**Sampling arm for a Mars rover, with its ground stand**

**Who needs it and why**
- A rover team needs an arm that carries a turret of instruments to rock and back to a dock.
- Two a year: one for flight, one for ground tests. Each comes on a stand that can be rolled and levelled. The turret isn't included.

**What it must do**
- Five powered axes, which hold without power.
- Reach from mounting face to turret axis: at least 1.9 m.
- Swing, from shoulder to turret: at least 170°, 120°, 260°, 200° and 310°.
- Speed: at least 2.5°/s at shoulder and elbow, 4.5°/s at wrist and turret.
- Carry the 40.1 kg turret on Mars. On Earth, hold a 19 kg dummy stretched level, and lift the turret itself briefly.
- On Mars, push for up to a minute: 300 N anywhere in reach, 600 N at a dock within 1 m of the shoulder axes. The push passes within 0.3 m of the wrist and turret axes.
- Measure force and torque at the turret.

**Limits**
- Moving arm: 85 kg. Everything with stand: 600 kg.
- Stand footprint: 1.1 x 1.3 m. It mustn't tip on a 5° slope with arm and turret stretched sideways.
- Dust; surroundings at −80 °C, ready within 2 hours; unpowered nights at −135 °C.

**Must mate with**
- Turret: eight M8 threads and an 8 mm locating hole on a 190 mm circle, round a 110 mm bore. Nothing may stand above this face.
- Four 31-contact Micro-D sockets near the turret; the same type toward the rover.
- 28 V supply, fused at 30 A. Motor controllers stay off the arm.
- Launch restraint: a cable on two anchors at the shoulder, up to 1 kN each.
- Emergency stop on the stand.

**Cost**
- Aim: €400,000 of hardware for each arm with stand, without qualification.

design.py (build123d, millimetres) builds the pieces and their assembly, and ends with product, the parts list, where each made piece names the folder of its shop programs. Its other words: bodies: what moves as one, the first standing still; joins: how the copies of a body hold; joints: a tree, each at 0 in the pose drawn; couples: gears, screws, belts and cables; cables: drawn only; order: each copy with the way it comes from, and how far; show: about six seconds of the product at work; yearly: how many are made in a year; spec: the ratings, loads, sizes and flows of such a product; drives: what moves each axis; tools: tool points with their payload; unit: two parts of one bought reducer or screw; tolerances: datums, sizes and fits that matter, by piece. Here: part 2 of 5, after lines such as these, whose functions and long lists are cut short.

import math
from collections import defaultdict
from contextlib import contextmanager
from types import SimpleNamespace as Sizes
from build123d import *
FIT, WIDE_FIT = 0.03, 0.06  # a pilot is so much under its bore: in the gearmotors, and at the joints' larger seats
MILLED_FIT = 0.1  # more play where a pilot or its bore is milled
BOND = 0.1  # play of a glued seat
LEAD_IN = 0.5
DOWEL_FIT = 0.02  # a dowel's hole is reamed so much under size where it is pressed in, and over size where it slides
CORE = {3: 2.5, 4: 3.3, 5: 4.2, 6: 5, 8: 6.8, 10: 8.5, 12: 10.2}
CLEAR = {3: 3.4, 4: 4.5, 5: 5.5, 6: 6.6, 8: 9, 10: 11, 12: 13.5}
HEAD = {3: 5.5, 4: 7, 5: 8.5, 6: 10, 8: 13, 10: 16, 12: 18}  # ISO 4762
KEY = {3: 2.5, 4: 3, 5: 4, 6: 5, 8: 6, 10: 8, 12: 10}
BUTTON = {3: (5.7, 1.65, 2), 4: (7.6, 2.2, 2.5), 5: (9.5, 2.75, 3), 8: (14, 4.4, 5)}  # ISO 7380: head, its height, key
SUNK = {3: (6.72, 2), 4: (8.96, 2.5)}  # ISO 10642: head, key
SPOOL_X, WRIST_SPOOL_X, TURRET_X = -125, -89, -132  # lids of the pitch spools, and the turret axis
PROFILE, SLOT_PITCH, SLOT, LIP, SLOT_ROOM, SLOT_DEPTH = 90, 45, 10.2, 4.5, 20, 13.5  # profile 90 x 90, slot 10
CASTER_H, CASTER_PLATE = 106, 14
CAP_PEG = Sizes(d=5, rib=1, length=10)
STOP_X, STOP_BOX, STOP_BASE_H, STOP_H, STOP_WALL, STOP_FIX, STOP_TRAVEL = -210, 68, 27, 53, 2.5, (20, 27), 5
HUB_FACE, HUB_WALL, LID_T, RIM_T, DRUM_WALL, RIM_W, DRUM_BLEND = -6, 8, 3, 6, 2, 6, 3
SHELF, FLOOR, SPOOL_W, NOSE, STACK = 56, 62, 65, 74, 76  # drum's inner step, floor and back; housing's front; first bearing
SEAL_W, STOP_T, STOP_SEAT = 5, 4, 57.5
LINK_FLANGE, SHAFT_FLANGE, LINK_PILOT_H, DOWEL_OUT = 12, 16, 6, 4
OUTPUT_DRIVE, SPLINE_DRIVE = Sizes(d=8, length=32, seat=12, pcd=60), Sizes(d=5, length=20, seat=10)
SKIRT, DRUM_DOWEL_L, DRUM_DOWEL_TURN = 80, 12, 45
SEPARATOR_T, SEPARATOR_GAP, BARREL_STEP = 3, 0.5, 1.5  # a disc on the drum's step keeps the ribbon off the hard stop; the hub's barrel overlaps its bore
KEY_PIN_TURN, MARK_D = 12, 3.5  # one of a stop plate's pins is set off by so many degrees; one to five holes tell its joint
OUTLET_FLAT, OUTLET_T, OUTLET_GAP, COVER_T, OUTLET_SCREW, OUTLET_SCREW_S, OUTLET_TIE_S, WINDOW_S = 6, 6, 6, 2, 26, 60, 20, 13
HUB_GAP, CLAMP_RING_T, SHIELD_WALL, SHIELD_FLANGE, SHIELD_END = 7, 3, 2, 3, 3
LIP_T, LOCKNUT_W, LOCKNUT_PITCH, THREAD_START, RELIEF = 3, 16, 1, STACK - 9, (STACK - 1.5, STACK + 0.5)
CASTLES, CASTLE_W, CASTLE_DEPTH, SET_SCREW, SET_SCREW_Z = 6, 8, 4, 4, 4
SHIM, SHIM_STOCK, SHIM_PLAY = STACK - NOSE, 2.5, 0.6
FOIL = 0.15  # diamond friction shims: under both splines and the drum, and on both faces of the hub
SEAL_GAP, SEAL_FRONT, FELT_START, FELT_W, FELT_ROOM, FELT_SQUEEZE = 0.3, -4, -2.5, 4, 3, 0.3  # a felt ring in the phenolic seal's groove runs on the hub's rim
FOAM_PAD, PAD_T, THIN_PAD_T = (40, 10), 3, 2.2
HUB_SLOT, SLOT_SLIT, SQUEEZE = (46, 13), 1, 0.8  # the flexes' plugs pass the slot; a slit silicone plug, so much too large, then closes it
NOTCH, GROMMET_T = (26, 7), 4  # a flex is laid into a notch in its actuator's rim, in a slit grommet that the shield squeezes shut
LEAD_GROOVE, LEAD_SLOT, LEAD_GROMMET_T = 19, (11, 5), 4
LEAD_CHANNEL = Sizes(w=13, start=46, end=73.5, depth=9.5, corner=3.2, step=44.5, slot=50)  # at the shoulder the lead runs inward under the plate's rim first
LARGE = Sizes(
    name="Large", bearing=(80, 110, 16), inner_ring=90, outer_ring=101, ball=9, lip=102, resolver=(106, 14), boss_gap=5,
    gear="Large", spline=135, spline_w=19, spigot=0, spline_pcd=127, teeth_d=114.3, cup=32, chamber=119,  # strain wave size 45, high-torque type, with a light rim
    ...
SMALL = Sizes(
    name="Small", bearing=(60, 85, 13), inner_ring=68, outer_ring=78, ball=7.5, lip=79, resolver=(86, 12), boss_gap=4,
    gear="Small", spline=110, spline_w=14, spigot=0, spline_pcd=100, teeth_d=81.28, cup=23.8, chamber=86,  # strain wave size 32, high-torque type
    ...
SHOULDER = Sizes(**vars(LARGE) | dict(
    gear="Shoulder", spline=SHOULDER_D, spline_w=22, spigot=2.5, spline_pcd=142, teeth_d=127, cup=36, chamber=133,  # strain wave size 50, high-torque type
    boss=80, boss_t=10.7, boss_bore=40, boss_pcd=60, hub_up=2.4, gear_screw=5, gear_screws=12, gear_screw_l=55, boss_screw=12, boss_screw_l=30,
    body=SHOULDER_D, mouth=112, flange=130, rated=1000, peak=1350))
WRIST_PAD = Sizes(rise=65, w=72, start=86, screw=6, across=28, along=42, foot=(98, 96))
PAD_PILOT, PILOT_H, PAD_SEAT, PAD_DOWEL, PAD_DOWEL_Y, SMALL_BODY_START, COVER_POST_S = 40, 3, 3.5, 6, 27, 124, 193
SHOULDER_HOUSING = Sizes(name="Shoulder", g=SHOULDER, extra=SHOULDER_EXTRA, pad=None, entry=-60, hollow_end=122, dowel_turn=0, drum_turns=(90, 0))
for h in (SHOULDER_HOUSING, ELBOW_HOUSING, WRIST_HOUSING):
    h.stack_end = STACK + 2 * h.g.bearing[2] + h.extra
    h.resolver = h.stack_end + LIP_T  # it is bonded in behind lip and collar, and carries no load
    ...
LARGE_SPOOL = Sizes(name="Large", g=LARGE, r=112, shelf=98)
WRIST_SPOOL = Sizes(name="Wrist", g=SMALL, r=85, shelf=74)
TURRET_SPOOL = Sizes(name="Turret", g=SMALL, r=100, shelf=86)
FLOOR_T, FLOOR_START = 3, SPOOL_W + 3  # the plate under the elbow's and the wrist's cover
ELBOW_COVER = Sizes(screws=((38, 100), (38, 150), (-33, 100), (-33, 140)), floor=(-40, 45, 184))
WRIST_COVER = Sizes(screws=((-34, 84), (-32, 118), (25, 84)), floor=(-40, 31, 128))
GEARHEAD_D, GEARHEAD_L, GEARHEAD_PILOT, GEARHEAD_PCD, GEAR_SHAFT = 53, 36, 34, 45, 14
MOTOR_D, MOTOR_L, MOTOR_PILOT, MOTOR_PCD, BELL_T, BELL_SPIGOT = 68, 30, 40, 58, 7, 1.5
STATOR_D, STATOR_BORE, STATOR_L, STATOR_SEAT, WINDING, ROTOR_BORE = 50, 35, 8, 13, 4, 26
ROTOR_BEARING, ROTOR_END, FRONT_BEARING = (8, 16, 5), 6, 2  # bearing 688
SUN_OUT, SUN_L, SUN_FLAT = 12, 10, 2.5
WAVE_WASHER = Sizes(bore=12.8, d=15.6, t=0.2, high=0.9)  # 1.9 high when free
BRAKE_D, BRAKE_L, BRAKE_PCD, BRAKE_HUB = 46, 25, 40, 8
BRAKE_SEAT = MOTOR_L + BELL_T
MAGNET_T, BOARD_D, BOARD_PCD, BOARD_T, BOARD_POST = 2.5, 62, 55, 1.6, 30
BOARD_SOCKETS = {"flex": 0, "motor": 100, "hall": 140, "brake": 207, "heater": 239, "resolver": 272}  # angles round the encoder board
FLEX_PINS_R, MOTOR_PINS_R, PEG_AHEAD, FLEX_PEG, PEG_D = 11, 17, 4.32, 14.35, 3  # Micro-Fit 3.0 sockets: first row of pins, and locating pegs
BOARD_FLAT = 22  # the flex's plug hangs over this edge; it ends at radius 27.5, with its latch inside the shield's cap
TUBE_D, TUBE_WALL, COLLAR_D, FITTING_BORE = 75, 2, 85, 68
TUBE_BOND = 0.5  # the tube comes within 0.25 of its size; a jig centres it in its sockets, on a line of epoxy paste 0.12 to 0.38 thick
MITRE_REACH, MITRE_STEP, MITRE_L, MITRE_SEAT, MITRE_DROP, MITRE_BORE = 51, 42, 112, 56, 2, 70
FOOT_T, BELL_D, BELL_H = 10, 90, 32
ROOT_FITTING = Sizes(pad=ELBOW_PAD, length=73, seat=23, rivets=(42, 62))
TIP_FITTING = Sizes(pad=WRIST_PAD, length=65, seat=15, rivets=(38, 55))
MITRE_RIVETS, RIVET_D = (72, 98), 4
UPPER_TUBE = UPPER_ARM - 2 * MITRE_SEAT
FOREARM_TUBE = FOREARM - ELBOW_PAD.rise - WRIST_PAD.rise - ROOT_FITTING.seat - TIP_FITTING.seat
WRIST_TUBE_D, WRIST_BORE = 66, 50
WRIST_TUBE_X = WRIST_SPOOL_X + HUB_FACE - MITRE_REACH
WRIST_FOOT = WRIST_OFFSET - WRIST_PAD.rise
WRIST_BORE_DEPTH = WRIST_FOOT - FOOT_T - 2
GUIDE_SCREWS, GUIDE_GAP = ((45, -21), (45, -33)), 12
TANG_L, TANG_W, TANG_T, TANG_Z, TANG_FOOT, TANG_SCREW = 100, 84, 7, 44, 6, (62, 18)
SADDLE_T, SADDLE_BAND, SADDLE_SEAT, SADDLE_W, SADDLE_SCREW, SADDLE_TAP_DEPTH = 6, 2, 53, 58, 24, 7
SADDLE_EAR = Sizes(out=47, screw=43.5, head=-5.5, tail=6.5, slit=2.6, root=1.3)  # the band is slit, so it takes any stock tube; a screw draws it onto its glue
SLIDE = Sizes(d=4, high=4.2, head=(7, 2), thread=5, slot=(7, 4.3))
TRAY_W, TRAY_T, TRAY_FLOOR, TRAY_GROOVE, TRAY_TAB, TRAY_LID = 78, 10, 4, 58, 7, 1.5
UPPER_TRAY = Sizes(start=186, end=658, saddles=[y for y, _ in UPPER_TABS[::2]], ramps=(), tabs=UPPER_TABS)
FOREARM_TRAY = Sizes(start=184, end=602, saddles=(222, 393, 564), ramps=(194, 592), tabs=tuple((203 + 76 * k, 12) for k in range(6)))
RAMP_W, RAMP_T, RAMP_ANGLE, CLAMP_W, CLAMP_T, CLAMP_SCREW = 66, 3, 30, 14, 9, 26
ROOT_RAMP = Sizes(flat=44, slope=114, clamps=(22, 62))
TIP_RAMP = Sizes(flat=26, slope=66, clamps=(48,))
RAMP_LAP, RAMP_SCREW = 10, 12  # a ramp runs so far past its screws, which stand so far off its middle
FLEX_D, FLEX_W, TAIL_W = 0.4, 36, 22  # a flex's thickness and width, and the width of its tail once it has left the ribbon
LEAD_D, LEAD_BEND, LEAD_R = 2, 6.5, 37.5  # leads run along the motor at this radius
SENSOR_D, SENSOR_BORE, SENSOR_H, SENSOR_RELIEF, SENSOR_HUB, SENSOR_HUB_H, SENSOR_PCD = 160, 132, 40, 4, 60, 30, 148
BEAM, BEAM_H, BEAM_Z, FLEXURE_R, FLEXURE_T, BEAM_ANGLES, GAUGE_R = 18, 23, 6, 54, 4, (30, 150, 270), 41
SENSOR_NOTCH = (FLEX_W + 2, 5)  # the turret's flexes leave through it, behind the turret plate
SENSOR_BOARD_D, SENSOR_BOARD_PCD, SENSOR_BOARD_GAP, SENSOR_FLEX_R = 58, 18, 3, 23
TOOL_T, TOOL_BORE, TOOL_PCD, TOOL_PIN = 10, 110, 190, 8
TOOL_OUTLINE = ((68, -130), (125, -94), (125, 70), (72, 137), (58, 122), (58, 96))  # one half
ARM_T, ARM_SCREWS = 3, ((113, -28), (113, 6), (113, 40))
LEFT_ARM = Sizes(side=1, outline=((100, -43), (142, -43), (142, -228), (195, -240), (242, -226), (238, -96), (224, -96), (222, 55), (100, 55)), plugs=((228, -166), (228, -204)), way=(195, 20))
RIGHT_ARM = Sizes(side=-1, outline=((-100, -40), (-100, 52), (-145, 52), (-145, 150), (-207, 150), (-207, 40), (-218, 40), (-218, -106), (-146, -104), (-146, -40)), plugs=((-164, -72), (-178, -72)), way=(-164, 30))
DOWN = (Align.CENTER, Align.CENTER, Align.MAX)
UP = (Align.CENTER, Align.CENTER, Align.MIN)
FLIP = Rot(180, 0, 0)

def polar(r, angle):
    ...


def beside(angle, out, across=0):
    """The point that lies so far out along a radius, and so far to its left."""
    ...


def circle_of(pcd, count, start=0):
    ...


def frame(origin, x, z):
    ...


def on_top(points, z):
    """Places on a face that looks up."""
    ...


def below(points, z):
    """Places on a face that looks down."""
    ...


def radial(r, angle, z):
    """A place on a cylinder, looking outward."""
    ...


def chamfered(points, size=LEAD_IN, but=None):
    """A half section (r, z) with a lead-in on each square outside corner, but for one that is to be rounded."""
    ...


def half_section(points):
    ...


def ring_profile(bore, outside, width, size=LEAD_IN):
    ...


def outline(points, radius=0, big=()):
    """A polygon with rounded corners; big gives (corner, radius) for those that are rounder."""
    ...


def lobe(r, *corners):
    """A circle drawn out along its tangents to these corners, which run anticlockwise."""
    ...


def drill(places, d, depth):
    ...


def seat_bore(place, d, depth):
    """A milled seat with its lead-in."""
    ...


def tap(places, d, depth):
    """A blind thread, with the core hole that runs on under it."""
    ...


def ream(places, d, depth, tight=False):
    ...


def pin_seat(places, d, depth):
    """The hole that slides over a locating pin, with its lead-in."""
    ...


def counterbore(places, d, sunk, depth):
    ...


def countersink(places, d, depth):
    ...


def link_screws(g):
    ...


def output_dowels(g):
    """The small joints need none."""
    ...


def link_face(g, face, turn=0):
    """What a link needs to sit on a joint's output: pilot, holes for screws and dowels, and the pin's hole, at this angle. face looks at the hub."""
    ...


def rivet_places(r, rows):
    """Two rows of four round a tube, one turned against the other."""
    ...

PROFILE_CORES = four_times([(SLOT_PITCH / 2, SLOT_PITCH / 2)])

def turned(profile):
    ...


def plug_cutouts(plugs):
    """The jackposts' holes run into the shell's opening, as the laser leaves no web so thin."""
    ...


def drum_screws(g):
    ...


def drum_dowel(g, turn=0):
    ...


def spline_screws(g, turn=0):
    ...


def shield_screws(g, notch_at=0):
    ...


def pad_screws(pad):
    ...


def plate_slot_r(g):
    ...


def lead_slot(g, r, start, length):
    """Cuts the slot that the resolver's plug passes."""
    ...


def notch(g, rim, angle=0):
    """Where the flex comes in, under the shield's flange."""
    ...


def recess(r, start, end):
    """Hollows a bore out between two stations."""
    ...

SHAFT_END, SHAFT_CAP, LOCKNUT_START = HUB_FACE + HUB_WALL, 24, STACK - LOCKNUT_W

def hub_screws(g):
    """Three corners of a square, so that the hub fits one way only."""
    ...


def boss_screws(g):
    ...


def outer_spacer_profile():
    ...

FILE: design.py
def make_outer_spacer():
    return turned(outer_spacer_profile())


def make_shim(bore, outside):
    with BuildPart() as shim:
        with BuildSketch():
            Circle((outside - SHIM_PLAY) / 2)
            Circle((bore + SHIM_PLAY) / 2, mode=Mode.SUBTRACT)
        extrude(amount=SHIM)
    return shim.part


def make_large_outer_shim():
    return make_shim(LARGE.outer_ring, LARGE.bearing[1])


def make_small_outer_shim():
    return make_shim(SMALL.outer_ring, SMALL.bearing[1])


LOCKNUT_PLAIN = THREAD_START - LOCKNUT_START


def locknut_profile(g):
    """Its front is plain inside, and outside so much smaller that the seal's lip passes slots and set screws untouched."""
    bore, r = g.bearing[0] / 2, g.inner_ring / 2
    return chamfered([(bore + 0.2, 0), (r - 0.5, 0), (r - 0.5, LOCKNUT_PLAIN + 1), (r, LOCKNUT_PLAIN + 2.5), (r, LOCKNUT_W), (bore, LOCKNUT_W), (bore, LOCKNUT_PLAIN), (bore + 0.2, LOCKNUT_PLAIN - 0.2)])


def set_screw_places(r):
    return [radial(r, 120 * k + 180 / CASTLES, SET_SCREW_Z) for k in range(3)]


def make_locknut(g):
    """The lip seal runs on its back half. The set screws bear on the shaft ahead of the thread."""
    with BuildPart() as nut:
        revolve(half_section(locknut_profile(g)), Axis.Z)
        with PolarLocations((g.bearing[0] + g.inner_ring) / 4, CASTLES):
            Box(g.inner_ring - g.bearing[0], CASTLE_W, CASTLE_DEPTH, align=UP, mode=Mode.SUBTRACT)
        drill(set_screw_places(g.inner_ring / 2), SET_SCREW, (g.inner_ring - g.bearing[0]) / 2 + 1)
    return nut.part


def make_large_locknut():
    return make_locknut(LARGE)


def make_small_locknut():
    return make_locknut(SMALL)


def clamp_ring_profile(g):
    return ring_profile(g.boss_bore, g.boss + 4, CLAMP_RING_T)


def make_clamp_ring(g):
    with BuildPart() as ring:
        revolve(half_section(clamp_ring_profile(g)), Axis.Z)
        drill(on_top(boss_screws(g), CLAMP_RING_T), CLEAR[g.boss_screw], CLAMP_RING_T)
    return ring.part


def make_shoulder_clamp_ring():
    return make_clamp_ring(SHOULDER)


def make_large_clamp_ring():
    return make_clamp_ring(LARGE)


def make_small_clamp_ring():
    return make_clamp_ring(SMALL)


PLATE_RECESS, PLATE_SUNK = 2, 4.4


SHOULDER_RIM = SHOULDER_HOUSING.end - SHOULDER_HOUSING.plate


def plate_slot_end(g):
    """Where the lead's slot opens toward the motor; the shoulder's plate has a step there."""
    return g.hub_up + HUB_GAP + (LEAD_GROMMET_T + 1) * (g is SHOULDER)


def motor_plate_profile(g):
    """The shoulder's plate has a rim, which carries the housing on behind the circular spline. The others lie inside."""
    r, thick, bore = (g.spline - WIDE_FIT) / 2, g.hub_up + HUB_GAP, g.chamber / 2
    if g is SHOULDER:
        rim = [(bore, PLATE_RECESS), (bore, -g.spigot), (g.body / 2, -g.spigot), (g.body / 2, SHOULDER_RIM), (g.mouth / 2, SHOULDER_RIM),
               (g.mouth / 2, plate_slot_end(g)), (LEAD_CHANNEL.step, plate_slot_end(g)), (LEAD_CHANNEL.step, thick)]
    else:
        rim = [(bore, PLATE_RECESS), (bore, 0), (r, 0), (r, thick)]
    return chamfered([(GEARHEAD_PILOT / 2, PLATE_RECESS), *rim, (GEARHEAD_PILOT / 2, thick)])


def make_motor_plate(g):
    thick = g.hub_up + HUB_GAP
    with BuildPart() as plate:
        revolve(half_section(motor_plate_profile(g)), Axis.Z)
        drill(below(spline_screws(g), -g.spigot), CLEAR[g.gear_screw], SHOULDER_RIM + g.spigot)
        counterbore(below(circle_of(GEARHEAD_PCD, 4, 45), PLATE_RECESS), 4, PLATE_SUNK, thick)
        lead_slot(g, plate_slot_r(g), 0, plate_slot_end(g))
        if g is SHOULDER:
            length = LEAD_CHANNEL.end - LEAD_CHANNEL.start
            with BuildSketch(Plane.XY.offset(-g.spigot)):  # a blind channel, into which the lead is tacked with silicone
                with Locations(polar(LEAD_CHANNEL.start + length / 2, g.lead)):
                    RectangleRounded(length, LEAD_CHANNEL.w, LEAD_CHANNEL.corner, rotation=g.lead)
            extrude(amount=g.spigot + LEAD_CHANNEL.depth, mode=Mode.SUBTRACT)
            tap(on_top(shield_screws(g), SHOULDER_RIM), 3, 6)
            notch(g, SHOULDER_RIM)
    return plate.part


def make_shoulder_motor_plate():
    return make_motor_plate(SHOULDER)


def make_large_motor_plate():
    return make_motor_plate(LARGE)


def make_small_motor_plate():
    return make_motor_plate(SMALL)


def make_lead_grommet():
    """It slips over the lead from the side; its slot squeezes the slit shut."""
    with BuildPart() as grommet:
        with BuildSketch():
            SlotOverall(LEAD_SLOT[0] + SQUEEZE, LEAD_SLOT[1] + SQUEEZE)
            Circle(LEAD_D / 2, mode=Mode.SUBTRACT)
            Rectangle(LEAD_SLOT[0], FLEX_D, align=(Align.MIN, Align.CENTER), mode=Mode.SUBTRACT)
        extrude(amount=LEAD_GROMMET_T)
    return grommet.part


LEAD_NOTCH = (7, 7)  # wide and deep, on the +y side


def motor_housing_profile():
    """The stator and the front bearing's outer ring are bonded in."""
    seat, bore, hole, floor = (ROTOR_BEARING[1] + 0.02) / 2, STATOR_D / 2 + 0.025, 6.5, FRONT_BEARING + ROTOR_BEARING[2]
    spigot = (MOTOR_PILOT - FIT) / 2
    return chamfered([(hole, -2), (spigot, -2), (spigot, 0), (MOTOR_D / 2, 0), (MOTOR_D / 2, MOTOR_L), (bore, MOTOR_L), (bore, STATOR_SEAT), (STATOR_D / 2 - 1.2, STATOR_SEAT),
                      (STATOR_D / 2 - 1.2, floor), (seat, floor), (seat, FRONT_BEARING), (hole, FRONT_BEARING)], 0.3)


def make_motor_housing():
    with BuildPart() as housing:
        revolve(half_section(motor_housing_profile()), Axis.Z)
        drill(on_top(circle_of(MOTOR_PCD, 3), MOTOR_L), CLEAR[4], MOTOR_L)
        with Locations((0, MOTOR_D / 2, MOTOR_L)):
            Box(LEAD_NOTCH[0], MOTOR_D - STATOR_D + 4, LEAD_NOTCH[1], align=DOWN, mode=Mode.SUBTRACT)
    return housing.part


def end_bell_profile():
    """The bearing slides in its seat against a wave washer, and the brake's disc rubs on its back."""
    seat, floor, spigot = (ROTOR_BEARING[1] + 0.02) / 2, ROTOR_BEARING[2] - BELL_SPIGOT + WAVE_WASHER.high, STATOR_D / 2 + 0.01
    return chamfered([(seat, -BELL_SPIGOT), (spigot, -BELL_SPIGOT), (spigot, 0), (MOTOR_D / 2, 0), (MOTOR_D / 2, BELL_T), (6.5, BELL_T), (6.5, floor), (seat, floor)], 0.3)


def make_end_bell():
    with BuildPart() as bell:
        revolve(half_section(end_bell_profile()), Axis.Z)
        drill(on_top(circle_of(MOTOR_PCD, 3), BELL_T), CLEAR[4], BELL_T)
        drill(on_top(circle_of(BRAKE_PCD, 3) + circle_of(BOARD_PCD, 3, 60), BELL_T), 3, BELL_T + BELL_SPIGOT)
    return bell.part


def rotor_shaft_profile():
    """The bearings, the rotor and the sun pinion are bonded on."""
    journal, seat, end, front, back = (ROTOR_BEARING[0] - FIT) / 2, (ROTOR_BORE - FIT) / 2, (ROTOR_END - 0.01) / 2, FRONT_BEARING + ROTOR_BEARING[2], MOTOR_L - BELL_SPIGOT
    low, high, top = STATOR_SEAT - 2, STATOR_SEAT + STATOR_L + 2, BRAKE_SEAT + BRAKE_L
    return chamfered([(0, -SUN_OUT), ((ROTOR_END - FIT) / 2, -SUN_OUT), ((ROTOR_END - FIT) / 2, SUN_L - SUN_OUT), (journal, SUN_L - SUN_OUT), (journal, front), (5, front), (5, low - 2), (14, low - 2), (14, low), (seat, low), (seat, high),
                      (5, high), (5, back), (journal, back), (journal, BRAKE_SEAT - 1), (end, BRAKE_SEAT - 1), (end, top), (0, top)], 0.3)


BRAKE_KEY = Sizes(w=2, length=8, at=frame((0, 1.8, BRAKE_SEAT + 5), (0, 0, 1), (0, 1, 0)))


def make_rotor_shaft():
    with BuildPart() as shaft:
        revolve(half_section(rotor_shaft_profile()), Axis.Z)
        with BuildSketch(Plane(BRAKE_KEY.at)):  # keyway DIN 6885
            SlotOverall(BRAKE_KEY.length, BRAKE_KEY.w)
        extrude(amount=BRAKE_KEY.w, mode=Mode.SUBTRACT)
        with Locations((0, SUN_FLAT - WIDE_FIT, -SUN_OUT)):  # the flat that drives the sun pinion
            Box(ROTOR_END, ROTOR_END, SUN_L, align=(Align.CENTER, Align.MIN, Align.MIN), mode=Mode.SUBTRACT)
    return shaft.part


HOLDER_L = 12


def magnet_holder_profile():
    return ring_profile(ROTOR_END + FIT, 9, HOLDER_L, 0.3)


def make_magnet_holder():
    return turned(magnet_holder_profile())


def make_encoder_board():
    with BuildPart() as board:
        Cylinder(BOARD_D / 2, BOARD_T, align=UP)
        split(bisect_by=Plane.YZ.offset(BOARD_FLAT), keep=Keep.BOTTOM)
        drill(on_top(circle_of(BOARD_PCD, 3, 60), BOARD_T), 3.2, BOARD_T)
        pegs = [beside(BOARD_SOCKETS["flex"], FLEX_PINS_R + PEG_AHEAD, s * FLEX_PEG) for s in (-1, 1)] + [polar(MOTOR_PINS_R + PEG_AHEAD, BOARD_SOCKETS["motor"])]
        drill(on_top(pegs, BOARD_T), PEG_D, BOARD_T)
    return board.part


def shield_profile(g):
    r, cap, spigot, w = g.shield / 2, g.cap / 2, (g.mouth - BOND) / 2, SHIELD_WALL
    shoulder = [(r, g.shield_l), (cap, g.shield_l + g.cone)]
    return chamfered([(r - w, -2), (spigot, -2), (spigot, 0), (g.flange / 2, 0), (g.flange / 2, SHIELD_FLANGE), (r, SHIELD_FLANGE), *shoulder, (cap, g.cap_l - 2), (cap - 2, g.cap_l), (0, g.cap_l),
                      (0, g.cap_l - SHIELD_END), (cap - w - 1, g.cap_l - SHIELD_END), (cap - w - 1, g.shield_l + g.cone - w), (r - w, g.shield_l - w)])


def make_motor_shield(g):
    with BuildPart() as shield:
        revolve(half_section(shield_profile(g)), Axis.Z)
        drill(on_top(shield_screws(g), SHIELD_FLANGE), CLEAR[3] - 0.2, SHIELD_FLANGE)
    return shield.part


def make_shoulder_motor_shield():
    return make_motor_shield(SHOULDER)


def make_large_motor_shield():
    return make_motor_shield(LARGE)


def make_small_motor_shield():
    return make_motor_shield(SMALL)


def make_flex_grommet():
    """Its lower edge is bonded into the notch; with the shield off, the flap over the slit lifts to take the flex."""
    with BuildPart() as grommet:
        with BuildSketch():
            Rectangle(NOTCH[0] + SQUEEZE, NOTCH[1] + SQUEEZE)
            with Locations((-TAIL_W / 2, 0)):
                Rectangle(NOTCH[0], FLEX_D, align=(Align.MIN, Align.CENTER), mode=Mode.SUBTRACT)
        extrude(amount=GROMMET_T)
    return grommet.part


# ================================================================ cable spools
DRUM_SUNK = 4.5


def drum_blend(spool):
    return (spool.r, SPOOL_W), DRUM_BLEND


def drum_profile(spool):
    g, r = spool.g, spool.r
    neck, seal, hole = (g.neck + FIT) / 2, g.inner_ring / 2 + SEAL_W, g.inner_ring / 2 + 1
    return chamfered([(r - DRUM_WALL, LID_T), (r + RIM_W, LID_T), (r + RIM_W, LID_T + RIM_T), (r, LID_T + RIM_T), (r, SPOOL_W), (g.drum_boss, SPOOL_W), (g.drum_boss, SKIRT), (neck, SKIRT), (neck, NOSE),
                      (seal, NOSE), (seal, NOSE - SEAL_W), (hole, NOSE - SEAL_W), (hole, FLOOR), (spool.shelf, FLOOR), (spool.shelf, SHELF), (r - DRUM_WALL, SHELF)], but=drum_blend(spool)[0])


def lid_screws(spool):
    return circle_of(2 * spool.r + 5, 8, 22.5)


def separator_screws(spool):
    return circle_of(2 * spool.shelf + 8, 4, 45)


def outlet_face(spool):
    """The flat on the drum's +x side: x runs across it, y along the axis."""
    return frame((spool.r - OUTLET_FLAT, 0, 0), (0, 1, 0), (1, 0, 0))


OUTLET_SCREWS, OUTLET_TIES = ([(s * OUTLET_SCREW, station) for s in (-1, 1)] for station in (OUTLET_SCREW_S, OUTLET_TIE_S))  # into the drum, and into the outlet's halves
OUTLET_START, WINDOW_H, WINDOW_R, WINDOW_DEPTH = LID_T + RIM_T + 1, SHELF - WINDOW_S - 1, 3.5, 3


def window_width(spool):
    return 2 * round(math.sqrt((spool.r - DRUM_WALL) ** 2 - (spool.r - OUTLET_FLAT - 1) ** 2))


def make_spool_drum(spool):
    g = spool.g
    with BuildPart() as drum:
        with BuildSketch(Plane.XZ):
            add(outline(drum_profile(spool), big=[drum_blend(spool)]))
        revolve(axis=Axis.Z)
        with BuildSketch(Plane(outlet_face(spool))):
            with Locations((0, OUTLET_START)):
                Rectangle(spool.r, SPOOL_W - OUTLET_START, align=(Align.CENTER, Align.MIN))
        extrude(amount=OUTLET_FLAT + 1, mode=Mode.SUBTRACT)
        with BuildSketch(Plane(outlet_face(spool))):
            with Locations((0, WINDOW_S)):
                RectangleRounded(window_width(spool), WINDOW_H, WINDOW_R, align=(Align.CENTER, Align.MIN))
        extrude(amount=-WINDOW_DEPTH, mode=Mode.SUBTRACT)
        tap([outlet_face(spool) * p for p in on_top(OUTLET_SCREWS, 0)], 3, 6.8)
        drill(below(lid_screws(spool), LID_T), 3, RIM_T)
        counterbore(below(drum_screws(g), FLOOR), 4, DRUM_SUNK, NOSE - FLOOR)
        pin_seat(on_top([drum_dowel(g)], NOSE), g.drum_dowel, NOSE - FLOOR)
        ream(below([(-g.stop_r, 0)], FLOOR), g.stop_pin, SKIRT - FLOOR, tight=True)
        tap(below(separator_screws(spool), SHELF), 3, 5.8)
    return drum.part


def make_large_spool_drum():
    return make_spool_drum(LARGE_SPOOL)


def make_wrist_spool_drum():
    return make_spool_drum(WRIST_SPOOL)


def make_turret_spool_drum():
    return make_spool_drum(TURRET_SPOOL)


SEPARATOR = SHELF - SEPARATOR_T


def make_separator(spool):
    """The smooth floor on which the ribbon's edge slides, clear of stop plate and pin. It is captive on the hub, between barrel and stop plate."""
    with BuildPart() as disc:
        Cylinder(spool.r - DRUM_WALL - SEAL_GAP, SEPARATOR_T, align=UP)
        split(bisect_by=Plane.YZ.offset(spool.r - OUTLET_FLAT - SEAL_GAP), keep=Keep.BOTTOM)
        drill([FLIP], spool.g.hub + 2 * SEPARATOR_GAP, SEPARATOR_T)
        countersink(below(separator_screws(spool), 0), 3, SEPARATOR_T)
    return disc.part


def make_large_separator():
    return make_separator(LARGE_SPOOL)


def make_wrist_separator():
    return make_separator(WRIST_SPOOL)


def make_turret_separator():
    return make_separator(TURRET_SPOOL)


def lid_profile(spool):
    bore, spigot = spool.g.disc / 2 + 5, spool.r - DRUM_WALL - BOND / 2
    return chamfered([(bore, 0), (spool.r + RIM_W, 0), (spool.r + RIM_W, LID_T), (spigot, LID_T), (spigot, LID_T + 4), (spigot - 3, LID_T + 4), (spigot - 3, LID_T), (bore, LID_T)])


def make_spool_lid(spool):
    with BuildPart() as lid:
        revolve(half_section(lid_profile(spool)), Axis.Z)
        drill(below(lid_screws(spool), 0), CLEAR[3], LID_T)
    return lid.part


def make_large_spool_lid():
    return make_spool_lid(LARGE_SPOOL)


def make_wrist_spool_lid():
    return make_spool_lid(WRIST_SPOOL)


def make_turret_spool_lid():
    return make_spool_lid(TURRET_SPOOL)


def seal_profile(g):
    bore, seat = g.disc / 2 + SEAL_GAP, g.disc / 2 + 5 - BOND / 2
    return chamfered([(bore, SEAL_FRONT), (seat, SEAL_FRONT), (seat, LID_T), (seat + 4, LID_T), (seat + 4, LID_T + 3), (bore, LID_T + 3)])


def felt_groove(g):
    return g.disc / 2 + FELT_ROOM, FELT_START, FELT_START + FELT_W


def make_spool_seal(g):
    with BuildPart() as seal:
        revolve(half_section(seal_profile(g)), Axis.Z)
        recess(*felt_groove(g))
    return seal.part


def make_large_spool_seal():
    return make_spool_seal(LARGE)


def make_small_spool_seal():
    return make_spool_seal(SMALL)


def make_felt_ring(g):
    """At its free size: the hub's rim squeezes it by a tenth."""
    with BuildPart() as felt:
        with BuildSketch():
            Circle(g.disc / 2 + FELT_ROOM)
            Circle(g.disc / 2 - FELT_SQUEEZE, mode=Mode.SUBTRACT)
        extrude(amount=FELT_W)
    return felt.part


def make_large_felt_ring():
    return make_felt_ring(LARGE)


def make_small_felt_ring():
    return make_felt_ring(SMALL)


DISC_FRONT, DISC_BACK = HUB_FACE + FOIL, SHAFT_END - FOIL  # the hub's faces, between its friction shims


def hub_profile(g):
    """It ends short of the locknut, so that its growth with heat leaves the bearings alone."""
    spigot, bore, hole, end = (g.pilot - WIDE_FIT) / 2, (g.bearing[0] + WIDE_FIT) / 2 - 1, g.pilot / 2 - 5, LOCKNUT_START - 0.5
    barrel, step = g.hub / 2 + BARREL_STEP, SEPARATOR - SEPARATOR_GAP
    return chamfered([(hole, HUB_FACE - LINK_PILOT_H), (spigot, HUB_FACE - LINK_PILOT_H), (spigot, DISC_FRONT), (g.disc / 2, DISC_FRONT), (g.disc / 2, DISC_BACK), (barrel, DISC_BACK), (barrel, step), (g.hub / 2, step),
                      (g.hub / 2, STOP_SEAT), (g.inner_ring / 2, STOP_SEAT), (g.inner_ring / 2, end), (bore, end), (bore, DISC_BACK), (hole, DISC_BACK)])[:-2] + [(hole, DISC_BACK)]


def hub_pin_holes(g):
    """The large hub has a second, for the elbow: its fitting is the elevation's, turned end for end."""
    return [polar(g.dowel_r, turn) for turn in g.dowel_turns]


def stop_dowels(g):
    """The first is set off, so that the plate fits in one position and with one face up."""
    return [polar((g.hub + g.inner_ring) / 4, 90 + 360 * k / g.stop_dowels + KEY_PIN_TURN * (k == 0)) for k in range(g.stop_dowels)]


def hub_recess(g):
    return g.hub / 2 + BARREL_STEP - 4, SHAFT_END + 4, STOP_SEAT - 17.5


TANG_SCREWS = [(-TANG_SCREW[0], s * TANG_SCREW[1]) for s in (-1, 1)]


def make_spool_hub(g):
    with BuildPart() as hub:
        revolve(half_section(hub_profile(g)), Axis.Z)
        recess(*hub_recess(g))
        with BuildSketch(Plane.XY.offset(DISC_FRONT)):  # the flex comes through here
            with Locations((0, g.flex_r)):
                SlotOverall(*HUB_SLOT)
        extrude(amount=HUB_WALL, mode=Mode.SUBTRACT)
        drill(below(link_screws(g), HUB_FACE), CLEAR[g.link_screw], HUB_WALL)
        ream(below(hub_pin_holes(g), HUB_FACE), g.dowel, HUB_WALL)
        countersink(below(hub_screws(g), DISC_FRONT), 4, DISC_BACK - DISC_FRONT)
        ream(on_top(stop_dowels(g), STOP_SEAT), g.stop_dowel, 4 * g.stop_dowel - STOP_T + 1)
        if g is LARGE:
            pin_seat(on_top(output_dowels(g), DISC_BACK), OUTPUT_DRIVE.d, HUB_WALL)
            drill(below(TANG_SCREWS, HUB_FACE), 5, HUB_WALL)
    return hub.part


def make_large_spool_hub():
    return make_spool_hub(LARGE)


def make_small_spool_hub():
    return make_spool_hub(SMALL)

def make_slot_plug():
    """It slips on from the side, grips the ribbon in the hub's slot and keeps dust out of the spool."""
    with BuildPart() as plug:
        with BuildSketch():
            SlotOverall(HUB_SLOT[0] + SQUEEZE, HUB_SLOT[1] + SQUEEZE)
            with Locations((-FLEX_W / 2 - 0.5, 0)):
                Rectangle(HUB_SLOT[0], SLOT_SLIT, align=(Align.MIN, Align.CENTER), mode=Mode.SUBTRACT)
        extrude(amount=HUB_WALL)
    return plug.part


def make_stop_plate(joint):
    """Its rim is cut away where the drum's pin runs, half a degree past each end of the range. Spring pins hold it, which give where its holes and the hub's differ."""
    g, (start, end) = JOINTS[joint].housing.g, JOINTS[joint].pin_path
    with BuildPart() as plate:
        with BuildSketch():
            Circle(g.stop_r + g.stop_pin / 2 - 0.5)
            SlotArc(CenterArc((0, 0), g.stop_r, start - 0.2, end - start + 0.4, mode=Mode.PRIVATE), g.stop_pin + 0.6, mode=Mode.SUBTRACT)
            Circle((g.inner_ring + BOND) / 2, mode=Mode.SUBTRACT)
        extrude(amount=STOP_T)
        ream(on_top(stop_dowels(g), STOP_T), g.stop_dowel, STOP_T)
        drill(on_top([polar(g.hub / 2 + 10, 90 + 9 * k) for k in range(list(JOINTS).index(joint) + 1)], STOP_T), MARK_D, STOP_T)
    return plate.part


def make_azimuth_stop_plate():
    return make_stop_plate("azimuth")


def make_elevation_stop_plate():
    return make_stop_plate("elevation")


def make_elbow_stop_plate():
    return make_stop_plate("elbow")


def make_wrist_stop_plate():
    return make_stop_plate("wrist")


def make_turret_stop_plate():
    return make_stop_plate("turret")


OUTLET_W = 72


def make_cable_outlet():
    """One half of the frame round the window. Two of them, one turned over, close round the ribbon from both sides.
    The flat cuts through the drum's wall, so they are pushed against the step at its front, and shut the spool there."""
    with BuildPart() as outlet:
        with BuildSketch():
            with Locations((0, OUTLET_START)):
                RectangleRounded(OUTLET_W, SPOOL_W - OUTLET_START, 3, align=(Align.CENTER, Align.MIN))
            with Locations((0, WINDOW_S + 1)):
                RectangleRounded(44, SHELF - WINDOW_S - 2, 3.5, align=(Align.CENTER, Align.MIN), mode=Mode.SUBTRACT)
            split(bisect_by=Plane.YZ)
        extrude(amount=OUTLET_T)
        drill(on_top(OUTLET_SCREWS[1:], OUTLET_T), CLEAR[3], OUTLET_T)
        drill(on_top(OUTLET_TIES[1:], OUTLET_T), 3, OUTLET_T)
    return outlet.part


GASKET_T, GASKET_W = 8, 64


def make_outlet_gasket():
    """Foam that the cover squeezes by a quarter. Two pads, with the flex between them, close its open side."""
    half, gap, front, back = GASKET_W / 2, FOAM_PAD[0] / 2, OUTLET_START + 0.5, SPOOL_W + 1
    with BuildPart() as gasket:
        extrude(outline([(-half, front), (half, front), (half, back), (gap, back), (gap, WINDOW_S + 1), (-gap, WINDOW_S + 1), (-gap, back), (-half, back)], 1, [((s * half, front), 10) for s in (-1, 1)]), GASKET_T)
        drill(on_top(OUTLET_SCREWS + OUTLET_TIES, GASKET_T), 6.2, GASKET_T)
    return gasket.part


def make_outlet_cover():
    half = OUTLET_W / 2
    with BuildPart() as cover:
        extrude(outline([(-half, OUTLET_START), (half, OUTLET_START), (half, SPOOL_W), (-half, SPOOL_W)], 3, [((-half, OUTLET_START), 14)]), COVER_T)
        drill(on_top(OUTLET_SCREWS + OUTLET_TIES, COVER_T), CLEAR[3], COVER_T)
    return cover.part


def make_elbow_cover():
    with BuildPart() as cover:
        extrude(outline([(-42, OUTLET_START), (52, OUTLET_START), (52, 200), (-42, 200)], 4, [((52, 200), 42)]), COVER_T)
        drill(on_top([*OUTLET_SCREWS, *OUTLET_TIES, *ELBOW_COVER.screws], COVER_T), CLEAR[3], COVER_T)
        drill([Pos(0, COVER_POST_S, COVER_T)], CLEAR[4], COVER_T)
    return cover.part


def make_wrist_cover():
    with BuildPart() as cover:
        extrude(outline([(-44, OUTLET_START), (32, OUTLET_START), (32, 94), (50, 94), (50, 168), (-44, 168)], 3, [((-44, 168), 58), ((-44, OUTLET_START), 10)]), COVER_T)
        drill(on_top([*OUTLET_SCREWS, *OUTLET_TIES, *WRIST_COVER.screws], COVER_T), CLEAR[3], COVER_T)
    return cover.part


def make_cover_floor(cover):
    """The flex lies between it and the cover."""
    left, right, end = cover.floor
    with BuildPart() as floor:
        extrude(outline([(left, FLOOR_START), (right, FLOOR_START), (right, end), (left, end)], 4), FLOOR_T)
        drill(on_top(cover.screws, FLOOR_T), 3, FLOOR_T)
    return floor.part


def make_elbow_cover_floor():
    return make_cover_floor(ELBOW_COVER)


def make_wrist_cover_floor():
    return make_cover_floor(WRIST_COVER)


# ================================================================ links
MITRE_FACE = frame((MITRE_REACH, 0, 0), (0, 0, 1), (1, 0, 0))


def guide_holes(d, sides):
    return [frame((x, s * d / 2, z), (1, 0, 0), (0, s, 0)) for s in sides for x, z in GUIDE_SCREWS]


MITRE_ANGLE, WRIST_MOUTH = 45, 53


def mitre_head(d, bore, g, pin_turn=0):
    """Adds the head that turns a tube along -z onto a joint's output at +x. The slanted mouth lets the driver in."""
    r = d / 2
    extrude(Pos(0, 0, -MITRE_STEP) * lobe(r, (MITRE_REACH, -r), (MITRE_REACH, r)), MITRE_STEP)
    with Locations(frame((0, 0, 0), (0, 1, 0), (1, 0, 0))):
        Cylinder(r, MITRE_REACH, 180, align=(Align.CENTER, Align.MIN, Align.MIN))
    with Locations(frame((0, 0, -MITRE_DROP), (0, 1, 0), (-math.tan(math.radians(MITRE_ANGLE)), 0, 1))):
        Box(2 * d, 3 * d, d, align=UP, mode=Mode.SUBTRACT)
    drill([MITRE_FACE * Pos(0, 0, -LINK_FLANGE)], bore, 2 * d)
    link_face(g, MITRE_FACE, pin_turn)


def mitre_collar_profile():
    socket, r = (TUBE_D + TUBE_BOND) / 2, COLLAR_D / 2
    return [(socket + LEAD_IN, -MITRE_L), (r - LEAD_IN, -MITRE_L), (r, LEAD_IN - MITRE_L), (r, -MITRE_STEP), (FITTING_BORE / 2, -MITRE_STEP), (FITTING_BORE / 2, -MITRE_SEAT), (socket, -MITRE_SEAT), (socket, LEAD_IN - MITRE_L)]


def mitre_rivets():
    return rivet_places(COLLAR_D / 2, [-z for z in MITRE_RIVETS])


def make_mitre_fitting():
    with BuildPart() as fitting:
        revolve(half_section(mitre_collar_profile()), Axis.Z)
        mitre_head(COLLAR_D, MITRE_BORE, LARGE)
        drill([Pos(0, 0, COLLAR_D)], FITTING_BORE, COLLAR_D + MITRE_STEP)
        tap(guide_holes(COLLAR_D, (-1, 1)), 4, 7.5)
        drill(mitre_rivets(), RIVET_D + 0.1, 6)
    return fitting.part


def fitting_profile(f):
    """As turned: the foot is round out to its corners."""
    socket, spigot, swing = (TUBE_D + TUBE_BOND) / 2, (PAD_PILOT - MILLED_FIT) / 2, math.ceil(math.hypot(*f.pad.foot) / 2)
    return chamfered([(15, -PILOT_H), (spigot, -PILOT_H), (spigot, 0), (swing, 0), (swing, FOOT_T), (BELL_D / 2, FOOT_T), (COLLAR_D / 2, BELL_H), (COLLAR_D / 2, f.length),
                      (socket, f.length), (socket, f.seat), (FITTING_BORE / 2, f.seat), (FITTING_BORE / 2, FOOT_T), (15, FOOT_T)])


def make_forearm_fitting(f):
    with BuildPart() as fitting:
        revolve(half_section(fitting_profile(f)), Axis.Z)
        with BuildSketch():
            Circle(COLLAR_D)
            RectangleRounded(*f.pad.foot, 8, mode=Mode.SUBTRACT)
        extrude(amount=FOOT_T, mode=Mode.SUBTRACT)
        drill(on_top(pad_screws(f.pad), FOOT_T), CLEAR[f.pad.screw], FOOT_T)
        ream([Pos(0, PAD_DOWEL_Y, FOOT_T)], PAD_DOWEL, FOOT_T)
        drill(rivet_places(COLLAR_D / 2, f.rivets), RIVET_D + 0.1, 6)
    return fitting.part


def make_root_fitting():
    return make_forearm_fitting(ROOT_FITTING)


def make_tip_fitting():
    return make_forearm_fitting(TIP_FITTING)


def tube_holes(length, first, second):
    """Rivet holes, measured from each end."""
    return rivet_places(TUBE_D / 2, first) + [Pos(0, 0, length) * FLIP * p for p in rivet_places(TUBE_D / 2, second)]


UPPER_TUBE_HOLES = tube_holes(UPPER_TUBE, *[[z - MITRE_SEAT for z in MITRE_RIVETS][::-1]] * 2)
FOREARM_TUBE_HOLES = tube_holes(FOREARM_TUBE, *[[z - f.seat for z in f.rivets] for f in (ROOT_FITTING, TIP_FITTING)])


def make_tube(length, holes):
    with BuildPart() as tube:
        Cylinder(TUBE_D / 2, length, align=UP)
        drill([Pos(0, 0, length)], TUBE_D - 2 * TUBE_WALL, length)
        drill(holes, RIVET_D + 0.1, TUBE_WALL + 1)
    return tube.part


def make_upper_arm_tube():
    return make_tube(UPPER_TUBE, UPPER_TUBE_HOLES)


def make_forearm_tube():
    return make_tube(FOREARM_TUBE, FOREARM_TUBE_HOLES)


WRIST_FOOT_FACE = frame((TURRET_X - WRIST_TUBE_X, 0, -WRIST_FOOT), (0, -1, 0), (0, 0, 1))


def make_wrist_bracket():
    with BuildPart() as bracket:
        with BuildSketch(Plane(WRIST_FOOT_FACE)):
            RectangleRounded(WRIST_PAD.foot[0], WRIST_PAD.w, 8)
            with Locations((0, WRIST_TUBE_X - TURRET_X)):
                Circle(WRIST_TUBE_D / 2 + 1)
            fillet(vertices().sort_by_distance((0, -WRIST_PAD.w / 2, 0))[:2], 7)
        extrude(amount=FOOT_T)
        with Locations(WRIST_FOOT_FACE):
            Cylinder((PAD_PILOT - MILLED_FIT) / 2, PILOT_H, align=DOWN)
        chamfer(bracket.edges().group_by(Axis.Z)[0], LEAD_IN)
        with Locations((0, 0, -MITRE_STEP)):
            Cylinder(WRIST_TUBE_D / 2, WRIST_FOOT - FOOT_T - MITRE_STEP, align=DOWN)
        mitre_head(WRIST_TUBE_D, WRIST_MOUTH, SMALL, 180)
        drill([Pos(0, 0, WRIST_TUBE_D)], WRIST_BORE, WRIST_TUBE_D + WRIST_BORE_DEPTH)
        drill([WRIST_FOOT_FACE * p for p in below(pad_screws(WRIST_PAD), 0)], CLEAR[WRIST_PAD.screw], FOOT_T)
        ream([WRIST_FOOT_FACE * Pos(0, PAD_DOWEL_Y) * FLIP], PAD_DOWEL, FOOT_T)
        tap(guide_holes(WRIST_TUBE_D, (1,)), 4, 7.5)
    return bracket.part


def make_guide(back, radius):
    """A quarter round on which the flex turns in its own plane."""
    front, low, high = MITRE_REACH - 0.5, -76, 36
    with BuildPart() as guide:
        extrude(outline([(-back, low), (front, low), (front, high), (-back, high)], 3, [((-back, high), radius)]), COVER_T)
        drill(on_top(GUIDE_SCREWS, COVER_T), CLEAR[4], COVER_T)
    return guide.part


def make_flex_guide():
    return make_guide(36, 56)


def make_wrist_flex_guide():
    return make_guide(20, 30)


def tang_holes():
    return [frame((TANG_FOOT, s * TANG_SCREW[1], TANG_SCREW[0] - TANG_Z), (0, 1, 0), (1, 0, 0)) for s in (-1, 1)]


def make_stow_tang():
    """It points along x, away from the elbow's hub."""
    half = TANG_W / 2
    with BuildPart() as tang:
        extrude(outline([(0, -half), (20, -half), (TANG_L - 14, -17), (TANG_L + 3, 0), (TANG_L - 14, 17), (20, half), (0, half)], 5), TANG_T)
        with Locations((0, 0, TANG_T)):
            Box(TANG_FOOT, 2 * TANG_SCREW[1] + 16, TANG_SCREW[0] - TANG_Z - TANG_T + 7, align=(Align.MIN, Align.CENTER, Align.MIN))
        drill(tang_holes(), CLEAR[5], TANG_FOOT)
    return tang.part


SADDLE_CLAMP = frame((SADDLE_EAR.screw, SADDLE_EAR.head, 0), (1, 0, 0), (0, -1, 0))
SADDLE_TAPS = [frame((s * SADDLE_SCREW, SADDLE_SEAT, 0), (1, 0, 0), (0, 1, 0)) for s in (-1, 1)]


def make_tray_saddle():
    ear = SADDLE_EAR
    with BuildPart() as saddle:
        with BuildSketch() as band:
            add(lobe(TUBE_D / 2 + SADDLE_BAND, (SADDLE_W / 2, SADDLE_SEAT), (-SADDLE_W / 2, SADDLE_SEAT)))
            with Locations((0, ear.head)):
                Rectangle(ear.out, ear.tail - ear.head, align=(Align.MIN, Align.MIN))
            fillet([v for v in band.vertices() if 0 < v.X < ear.out - 1 and min(abs(v.Y - ear.head), abs(v.Y - ear.tail)) < 1e-6], ear.root)
            Circle((TUBE_D + BOND) / 2, mode=Mode.SUBTRACT)
            Rectangle(ear.out, ear.slit, align=(Align.MIN, Align.CENTER), mode=Mode.SUBTRACT)
        extrude(amount=SADDLE_T / 2, both=True)
        drill([SADDLE_CLAMP], CLEAR[3], -ear.head)
        drill([SADDLE_CLAMP], 3, ear.tail - ear.head)
        tap(SADDLE_TAPS, 3, SADDLE_TAP_DEPTH)
    return saddle.part


def tray_outline(tray):
    """Along y, in the link's own measure, with a tab at each screw."""
    half, edge = TRAY_W / 2, []
    for y, length in tray.tabs:
        edge += [(half, y - length / 2 - 5), (half + TRAY_TAB, y - length / 2), (half + TRAY_TAB, y + length / 2), (half, y + length / 2 + 5)]
    edge = [(half, tray.start), *edge, (half, tray.end)]
    return outline(edge + [(-x, y) for x, y in reversed(edge)], 3.2)


def tray_screws(tray):
    return [(s * (TRAY_W / 2 + 1), y) for y, _ in tray.tabs for s in (-1, 1)]


def floor_screws(stations):
    return [(s * RAMP_SCREW, y) for y in stations for s in (-1, 1)]


def saddle_screws(tray, sliding):
    """Those of the middle saddle, or those of the others; all stand beside the ribbon."""
    middle = tray.saddles[len(tray.saddles) // 2]
    return [(s * SADDLE_SCREW, y) for y in tray.saddles if (y != middle) == sliding for s in (-1, 1)]


def make_tray(tray):
    with BuildPart() as channel:
        extrude(tray_outline(tray), TRAY_T)
        with Locations((0, (tray.start + tray.end) / 2, TRAY_FLOOR)):
            Box(TRAY_GROOVE, tray.end - tray.start, TRAY_T, align=UP, mode=Mode.SUBTRACT)
        drill(on_top(tray_screws(tray), TRAY_T) + on_top(floor_screws(tray.ramps), TRAY_T), 3, TRAY_T)
        countersink(on_top(saddle_screws(tray, False), TRAY_FLOOR), 3, TRAY_FLOOR)
        with BuildSketch():
            with Locations(*saddle_screws(tray, True)):
                SlotOverall(*SLIDE.slot, rotation=90)
        extrude(amount=TRAY_FLOOR, mode=Mode.SUBTRACT)
    return channel.part


def make_upper_arm_tray():
    return make_tray(UPPER_TRAY)


def make_forearm_tray():
    return make_tray(FOREARM_TRAY)


def make_tray_lid(tray):
    with BuildPart() as lid:
        extrude(tray_outline(tray), TRAY_LID)
        drill(on_top(tray_screws(tray), TRAY_LID), CLEAR[3], TRAY_LID)
    return lid.part


def make_upper_arm_lid():
    return make_tray_lid(UPPER_TRAY)


def make_forearm_lid():
    return make_tray_lid(FOREARM_TRAY)


RAMP_BEND = 4


def ramp_slope(ramp):
    """The upper face of the slope, from the corner where it leaves the flat."""
    return Pos(0, ramp.flat, 0) * Rot(RAMP_ANGLE, 0, 0)


def clamp_screws(stations):
    return [(s * CLAMP_SCREW, y) for y in stations for s in (-1, 1)]


def make_ramp(ramp):
    """It leads the flex from the tray out to a spool's outlet. Its upper face starts on z = 0."""
    run, rise = polar(ramp.slope, RAMP_ANGLE)
    inner, outer = (ramp.flat, 0), (ramp.flat + RAMP_T * math.tan(math.radians(RAMP_ANGLE / 2)), -RAMP_T)
    back = polar(RAMP_T, RAMP_ANGLE - 90)
    with BuildPart() as strip:
        with BuildSketch(Plane.YZ):
            add(outline([(-RAMP_LAP, 0), (-RAMP_LAP, -RAMP_T), outer, (ramp.flat + run + back[0], rise + back[1]), (ramp.flat + run, rise), inner], big=[(inner, RAMP_BEND), (outer, RAMP_BEND + RAMP_T)]))
        extrude(amount=RAMP_W / 2, both=True)
        drill(on_top(floor_screws([0]), 0), CLEAR[3], RAMP_T)
        drill([ramp_slope(ramp) * p for p in on_top(clamp_screws(ramp.clamps), 0)], 3, RAMP_T)
    return strip.part


def make_root_ramp():
    return make_ramp(ROOT_RAMP)


def make_tip_ramp():
    return make_ramp(TIP_RAMP)


def make_flex_clamp():
    with BuildPart() as clamp:
        with BuildSketch():
            RectangleRounded(RAMP_W, CLAMP_W, 2)
        extrude(amount=CLAMP_T)
        Box(FOAM_PAD[0], CLAMP_W, TRAY_T - TRAY_FLOOR, align=UP, mode=Mode.SUBTRACT)
        drill(on_top(clamp_screws([0]), CLAMP_T), CLEAR[3], CLAMP_T)
    return clamp.part


# ================================================================ tool end
TOOL_SPIGOT = 2  # the turret plate stands so far in the sensor's bore


def sensor_ring_profile():
    r, bore = SENSOR_D / 2, SENSOR_BORE / 2
    return [(bore, SENSOR_RELIEF), (r, SENSOR_RELIEF), (r, SENSOR_H), (bore, SENSOR_H)]


def sensor_windows():
    with BuildSketch(mode=Mode.PRIVATE) as windows:
        Circle(SENSOR_BORE / 2 - 1)
        Circle(SENSOR_HUB / 2 + 1, mode=Mode.SUBTRACT)
        with PolarLocations(FLEXURE_R, 3, BEAM_ANGLES[0]):
            Rectangle(FLEXURE_R, BEAM, align=(Align.MAX, Align.CENTER), mode=Mode.SUBTRACT)
            Rectangle(FLEXURE_T, SENSOR_BORE / 2 + 8, align=(Align.MIN, Align.CENTER), mode=Mode.SUBTRACT)
        fillet([v for v in windows.vertices() if sum(e.distance_to(v) < 1e-6 for e in windows.edges().filter_by(GeomType.LINE))], 3.2)
    return windows.sketch


def make_force_sensor():
    """One piece: a hub, three beams that end on thin flexures, and the ring that carries the tool."""
    with BuildPart() as sensor:
        revolve(half_section(sensor_ring_profile()), Axis.Z)
        with BuildSketch(Plane.XY.offset(BEAM_Z)):
            Circle(SENSOR_BORE / 2 + 2)
            add(sensor_windows(), mode=Mode.SUBTRACT)
        extrude(amount=BEAM_H)
        Cylinder(SENSOR_HUB / 2, SENSOR_HUB_H, align=UP)
        seat_bore(FLIP, SMALL.pilot, LINK_PILOT_H + 1)
        seat_bore(Pos(0, 0, SENSOR_H), SENSOR_BORE, TOOL_SPIGOT)
        with Locations((0, 0, SENSOR_H)):
            Box(SENSOR_NOTCH[0], SENSOR_D, SENSOR_NOTCH[1], align=(Align.CENTER, Align.MIN, Align.MAX), mode=Mode.SUBTRACT)
        counterbore(on_top(link_screws(SMALL), SENSOR_HUB_H), SMALL.link_screw, SENSOR_HUB_H - LINK_FLANGE, SENSOR_HUB_H)
        pin_seat(below([(-SMALL.dowel_r, 0)], 0), SMALL.dowel, DOWEL_OUT + 2)
        tap(on_top(circle_of(SENSOR_BOARD_PCD, 3, 90), SENSOR_HUB_H), 3, 7)
        tap(on_top(circle_of(SENSOR_PCD, 6), SENSOR_H), 6, 15)
    return sensor.part


def make_sensor_board():
    with BuildPart() as board:
        Cylinder(SENSOR_BOARD_D / 2, BOARD_T, align=UP)
        drill(on_top(circle_of(SENSOR_BOARD_PCD, 3, 90), BOARD_T), 3.2, BOARD_T)
    return board.part


TOOL_SUNK = 6.5


def arm_screws(side):
    return [(side * x, y) for x, y in ARM_SCREWS]


def make_turret_plate():
    with BuildPart() as plate:
        extrude(outline([*TOOL_OUTLINE, *[(-x, y) for x, y in reversed(TOOL_OUTLINE)]], 2, [((s * TOOL_OUTLINE[-1][0], TOOL_OUTLINE[-1][1]), 7) for s in (-1, 1)]), TOOL_T)
        Cylinder((SENSOR_BORE - MILLED_FIT) / 2, TOOL_SPIGOT, align=DOWN)
        chamfer(plate.edges().group_by(Axis.Z)[0], LEAD_IN)
        drill([Pos(0, 0, TOOL_T)], TOOL_BORE, TOOL_T + TOOL_SPIGOT)
        with BuildSketch(Plane.XY.offset(3)):
            with Locations((0, -109)):
                RectangleRounded(120, 24, 7)
        extrude(amount=TOOL_T, mode=Mode.SUBTRACT)
        counterbore(on_top(circle_of(SENSOR_PCD, 6), TOOL_T), 6, TOOL_SUNK, TOOL_T)
        drill(on_top(circle_of(TOOL_PCD, 8, 22.5), TOOL_T), 8, TOOL_T)  # the turret's bolt circle
        ream([Pos(TOOL_PCD / 2, 0, TOOL_T)], TOOL_PIN, TOOL_T)  # for the turret's locating pin
        drill(on_top(arm_screws(1) + arm_screws(-1), TOOL_T), 5, TOOL_T)
    return plate.part


def make_connector_arm(arm):
    """It is screwed to the back of the turret plate, and leaves the tool face free."""
    with BuildPart() as plate:
        with BuildSketch():
            add(outline(list(arm.outline), 3))
            add(plug_cutouts(arm.plugs), mode=Mode.SUBTRACT)
        extrude(amount=ARM_T)
        drill(on_top(arm_screws(arm.side), ARM_T), CLEAR[5], ARM_T)
    return plate.part


def make_left_connector_arm():
    return make_connector_arm(LEFT_ARM)


def make_right_connector_arm():
    return make_connector_arm(RIGHT_ARM)


# ================================================================ bought parts
def screw(section, key, top, depth):
    with BuildPart() as part:
        revolve(half_section(section), Axis.Z)
        with BuildSketch(Plane.XY.offset(top)):
            RegularPolygon(key / 2, 6, major_radius=False)
        extrude(amount=-depth, mode=Mode.SUBTRACT)
    return part.part


def shank(d, length):
    return [(0, -length), (0.4 * d, -length), (d / 2, 0.1 * d - length)]


def make_socket_screw(d, length):
    r = HEAD[d] / 2
    return screw([*shank(d, length), (d / 2, 0), (r, 0), (r, 0.9 * d), (r - 0.1 * d, d), (0, d)], KEY[d], d, 0.55 * d)


def make_button_screw(d, length):
    head, high, key = BUTTON[d]
    return screw([*shank(d, length), (d / 2, 0), (head / 2, 0), (head / 2, 0.15 * high), (0.42 * head, 0.6 * high), (0.24 * head, high), (0, high)], key, high, 0.6 * high)


def make_countersunk_screw(d, length):
    head, key = SUNK[d]
    return screw([*shank(d, length), (d / 2, (d - head) / 2), (head / 2, 0), (0, 0)], key, 0, 0.4 * d)


def make_dowel(d, length):
    return turned(chamfered([(0, 0), (d / 2, 0), (d / 2, length), (0, length)], 0.1 * d))


def make_diamond_pin(d, length, head):
    """Its head is relieved along x, and bears on two narrow lands."""
    with BuildPart() as pin:
        add(make_dowel(d, length))
        with BuildSketch(Plane.XY.offset(length - head)):
            Circle(d)
            add(outline([(x * d, y * d) for x, y in ((0.42, 0), (0.13, 0.52), (-0.13, 0.52), (-0.42, 0), (-0.13, -0.52), (0.13, -0.52))]), mode=Mode.SUBTRACT)
        extrude(amount=head, mode=Mode.SUBTRACT)
    return pin.part


def make_spring_pin(d, length):
    """As it sits in its hole; its coils are drawn as one wall."""
    return turned(ring_profile(0.45 * d, d + 3 * DOWEL_FIT, length, 0.08 * d))


def make_set_screw(d, length):
    return screw([(0, -length), (0.3 * d, -length), (d / 2, 0.2 * d - length), (d / 2, -0.1 * d), (0.4 * d, 0), (0, 0)], d / 2, 0, 0.4 * d)


def make_slide_screw():
    """Its shoulder seats on z = 0."""
    r, top = SLIDE.head[0] / 2, SLIDE.high + SLIDE.head[1]
    return screw([*shank(3, SLIDE.thread), (1.5, 0), (SLIDE.d / 2, 0), (SLIDE.d / 2, SLIDE.high), (r, SLIDE.high), (r, top - 0.3), (r - 0.3, top), (0, top)], 2, top, 1.8)


def make_sleeve(bore, outside, length):
    return turned([(bore / 2, 0), (outside / 2, 0), (outside / 2, length), (bore / 2, length)])


def make_standoff(d, flats, length, stud):
    with BuildPart() as standoff:
        with BuildSketch():
            RegularPolygon(flats / 2, 6, major_radius=False)
        extrude(amount=length)
        Cylinder(d / 2, stud, align=DOWN)
        drill([Pos(0, 0, length)], d, 9)
    return standoff.part


def make_blind_rivet():
    r, grip = RIVET_D / 2, (COLLAR_D - TUBE_D) / 2 + TUBE_WALL + 0.07
    return turned([(0, 0.5), (1.2, 0.5), (1.2, 1.6), (2.8, 1.3), (4.2, 0.6), (4.2, 0), (r, 0), (r, -grip), (2.9, -grip - 1.6), (2.1, -grip - 4), (0, -grip - 5)])


def make_key(w, length):
    """DIN 6885 A, lying along x on z = 0."""
    with BuildPart() as key:
        with BuildSketch():
            SlotOverall(length, w)
        extrude(amount=w)
    return key.part


NUT_T, NUT_RIB = 6, 2


def nut_holes(count):
    return [((k - (count - 1) / 2) * SLOT_PITCH, 0) for k in range(count)]


def make_nut_bar(count, d):
    """Its shoulders bear on z = 0, under the slot's lips."""
    length = (count - 1) * SLOT_PITCH + 20
    with BuildPart() as bar:
        Box(length, 16, NUT_T, align=DOWN)
        Box(length, SLOT - 0.4, NUT_RIB, align=UP)
        drill(on_top(nut_holes(count), NUT_RIB), d, NUT_T + NUT_RIB)
    return bar.part


def make_end_cap():
    with BuildPart() as cap:
        with BuildSketch():
            RectangleRounded(PROFILE, PROFILE, 3)
        extrude(amount=4)
        chamfer(cap.edges().group_by(Axis.Z)[-1], 1)
        with BuildSketch():  # the pegs stand clear of the core holes, and grip by four ribs each, which crush where the holes' pitch differs
            with Locations(*PROFILE_CORES):
                Circle(CAP_PEG.d / 2)
                for turn in (0, 90):
                    Rectangle(CORE[8], CAP_PEG.rib, rotation=turn)
        extrude(amount=-CAP_PEG.length)
    return cap.part


def make_caster_body():
    """Its foot is wound down; the wheel, which it lifts off the floor, isn't drawn."""
    with BuildPart() as body:
        revolve(half_section([(44, 8), (52, 8), (52, 82), (46, 90), (34, 92), (34, CASTER_H), (6, CASTER_H), (6, CASTER_H + 12), (0, CASTER_H + 12), (0, 80), (44, 80)]), Axis.Z)
        with BuildSketch(Plane(frame((0, 0, 64), (1, 0, 0), (0, -1, 0)))):
            RectangleRounded(70, 28, 8)
        extrude(amount=60, mode=Mode.SUBTRACT)
    return body.part


def make_caster_thumbwheel():
    with BuildPart() as wheel:
        revolve(half_section([(0, 58), (43, 58), (43, 76), (12, 76), (12, 80), (0, 80)]), Axis.Z)
        drill(on_top(circle_of(94, 12), 76), 14, 18)
    return wheel.part


def make_caster_foot():
    return turned([(0, 0), (38, 0), (40, 2), (40, 12), (10, 20), (10, 58), (0, 58)])


STOP_HOLES = [(s * STOP_FIX[0], k * STOP_FIX[1]) for k in (-1, 1) for s in (-1, 1)]
STOP_SCREWS = STOP_HOLES[:2]
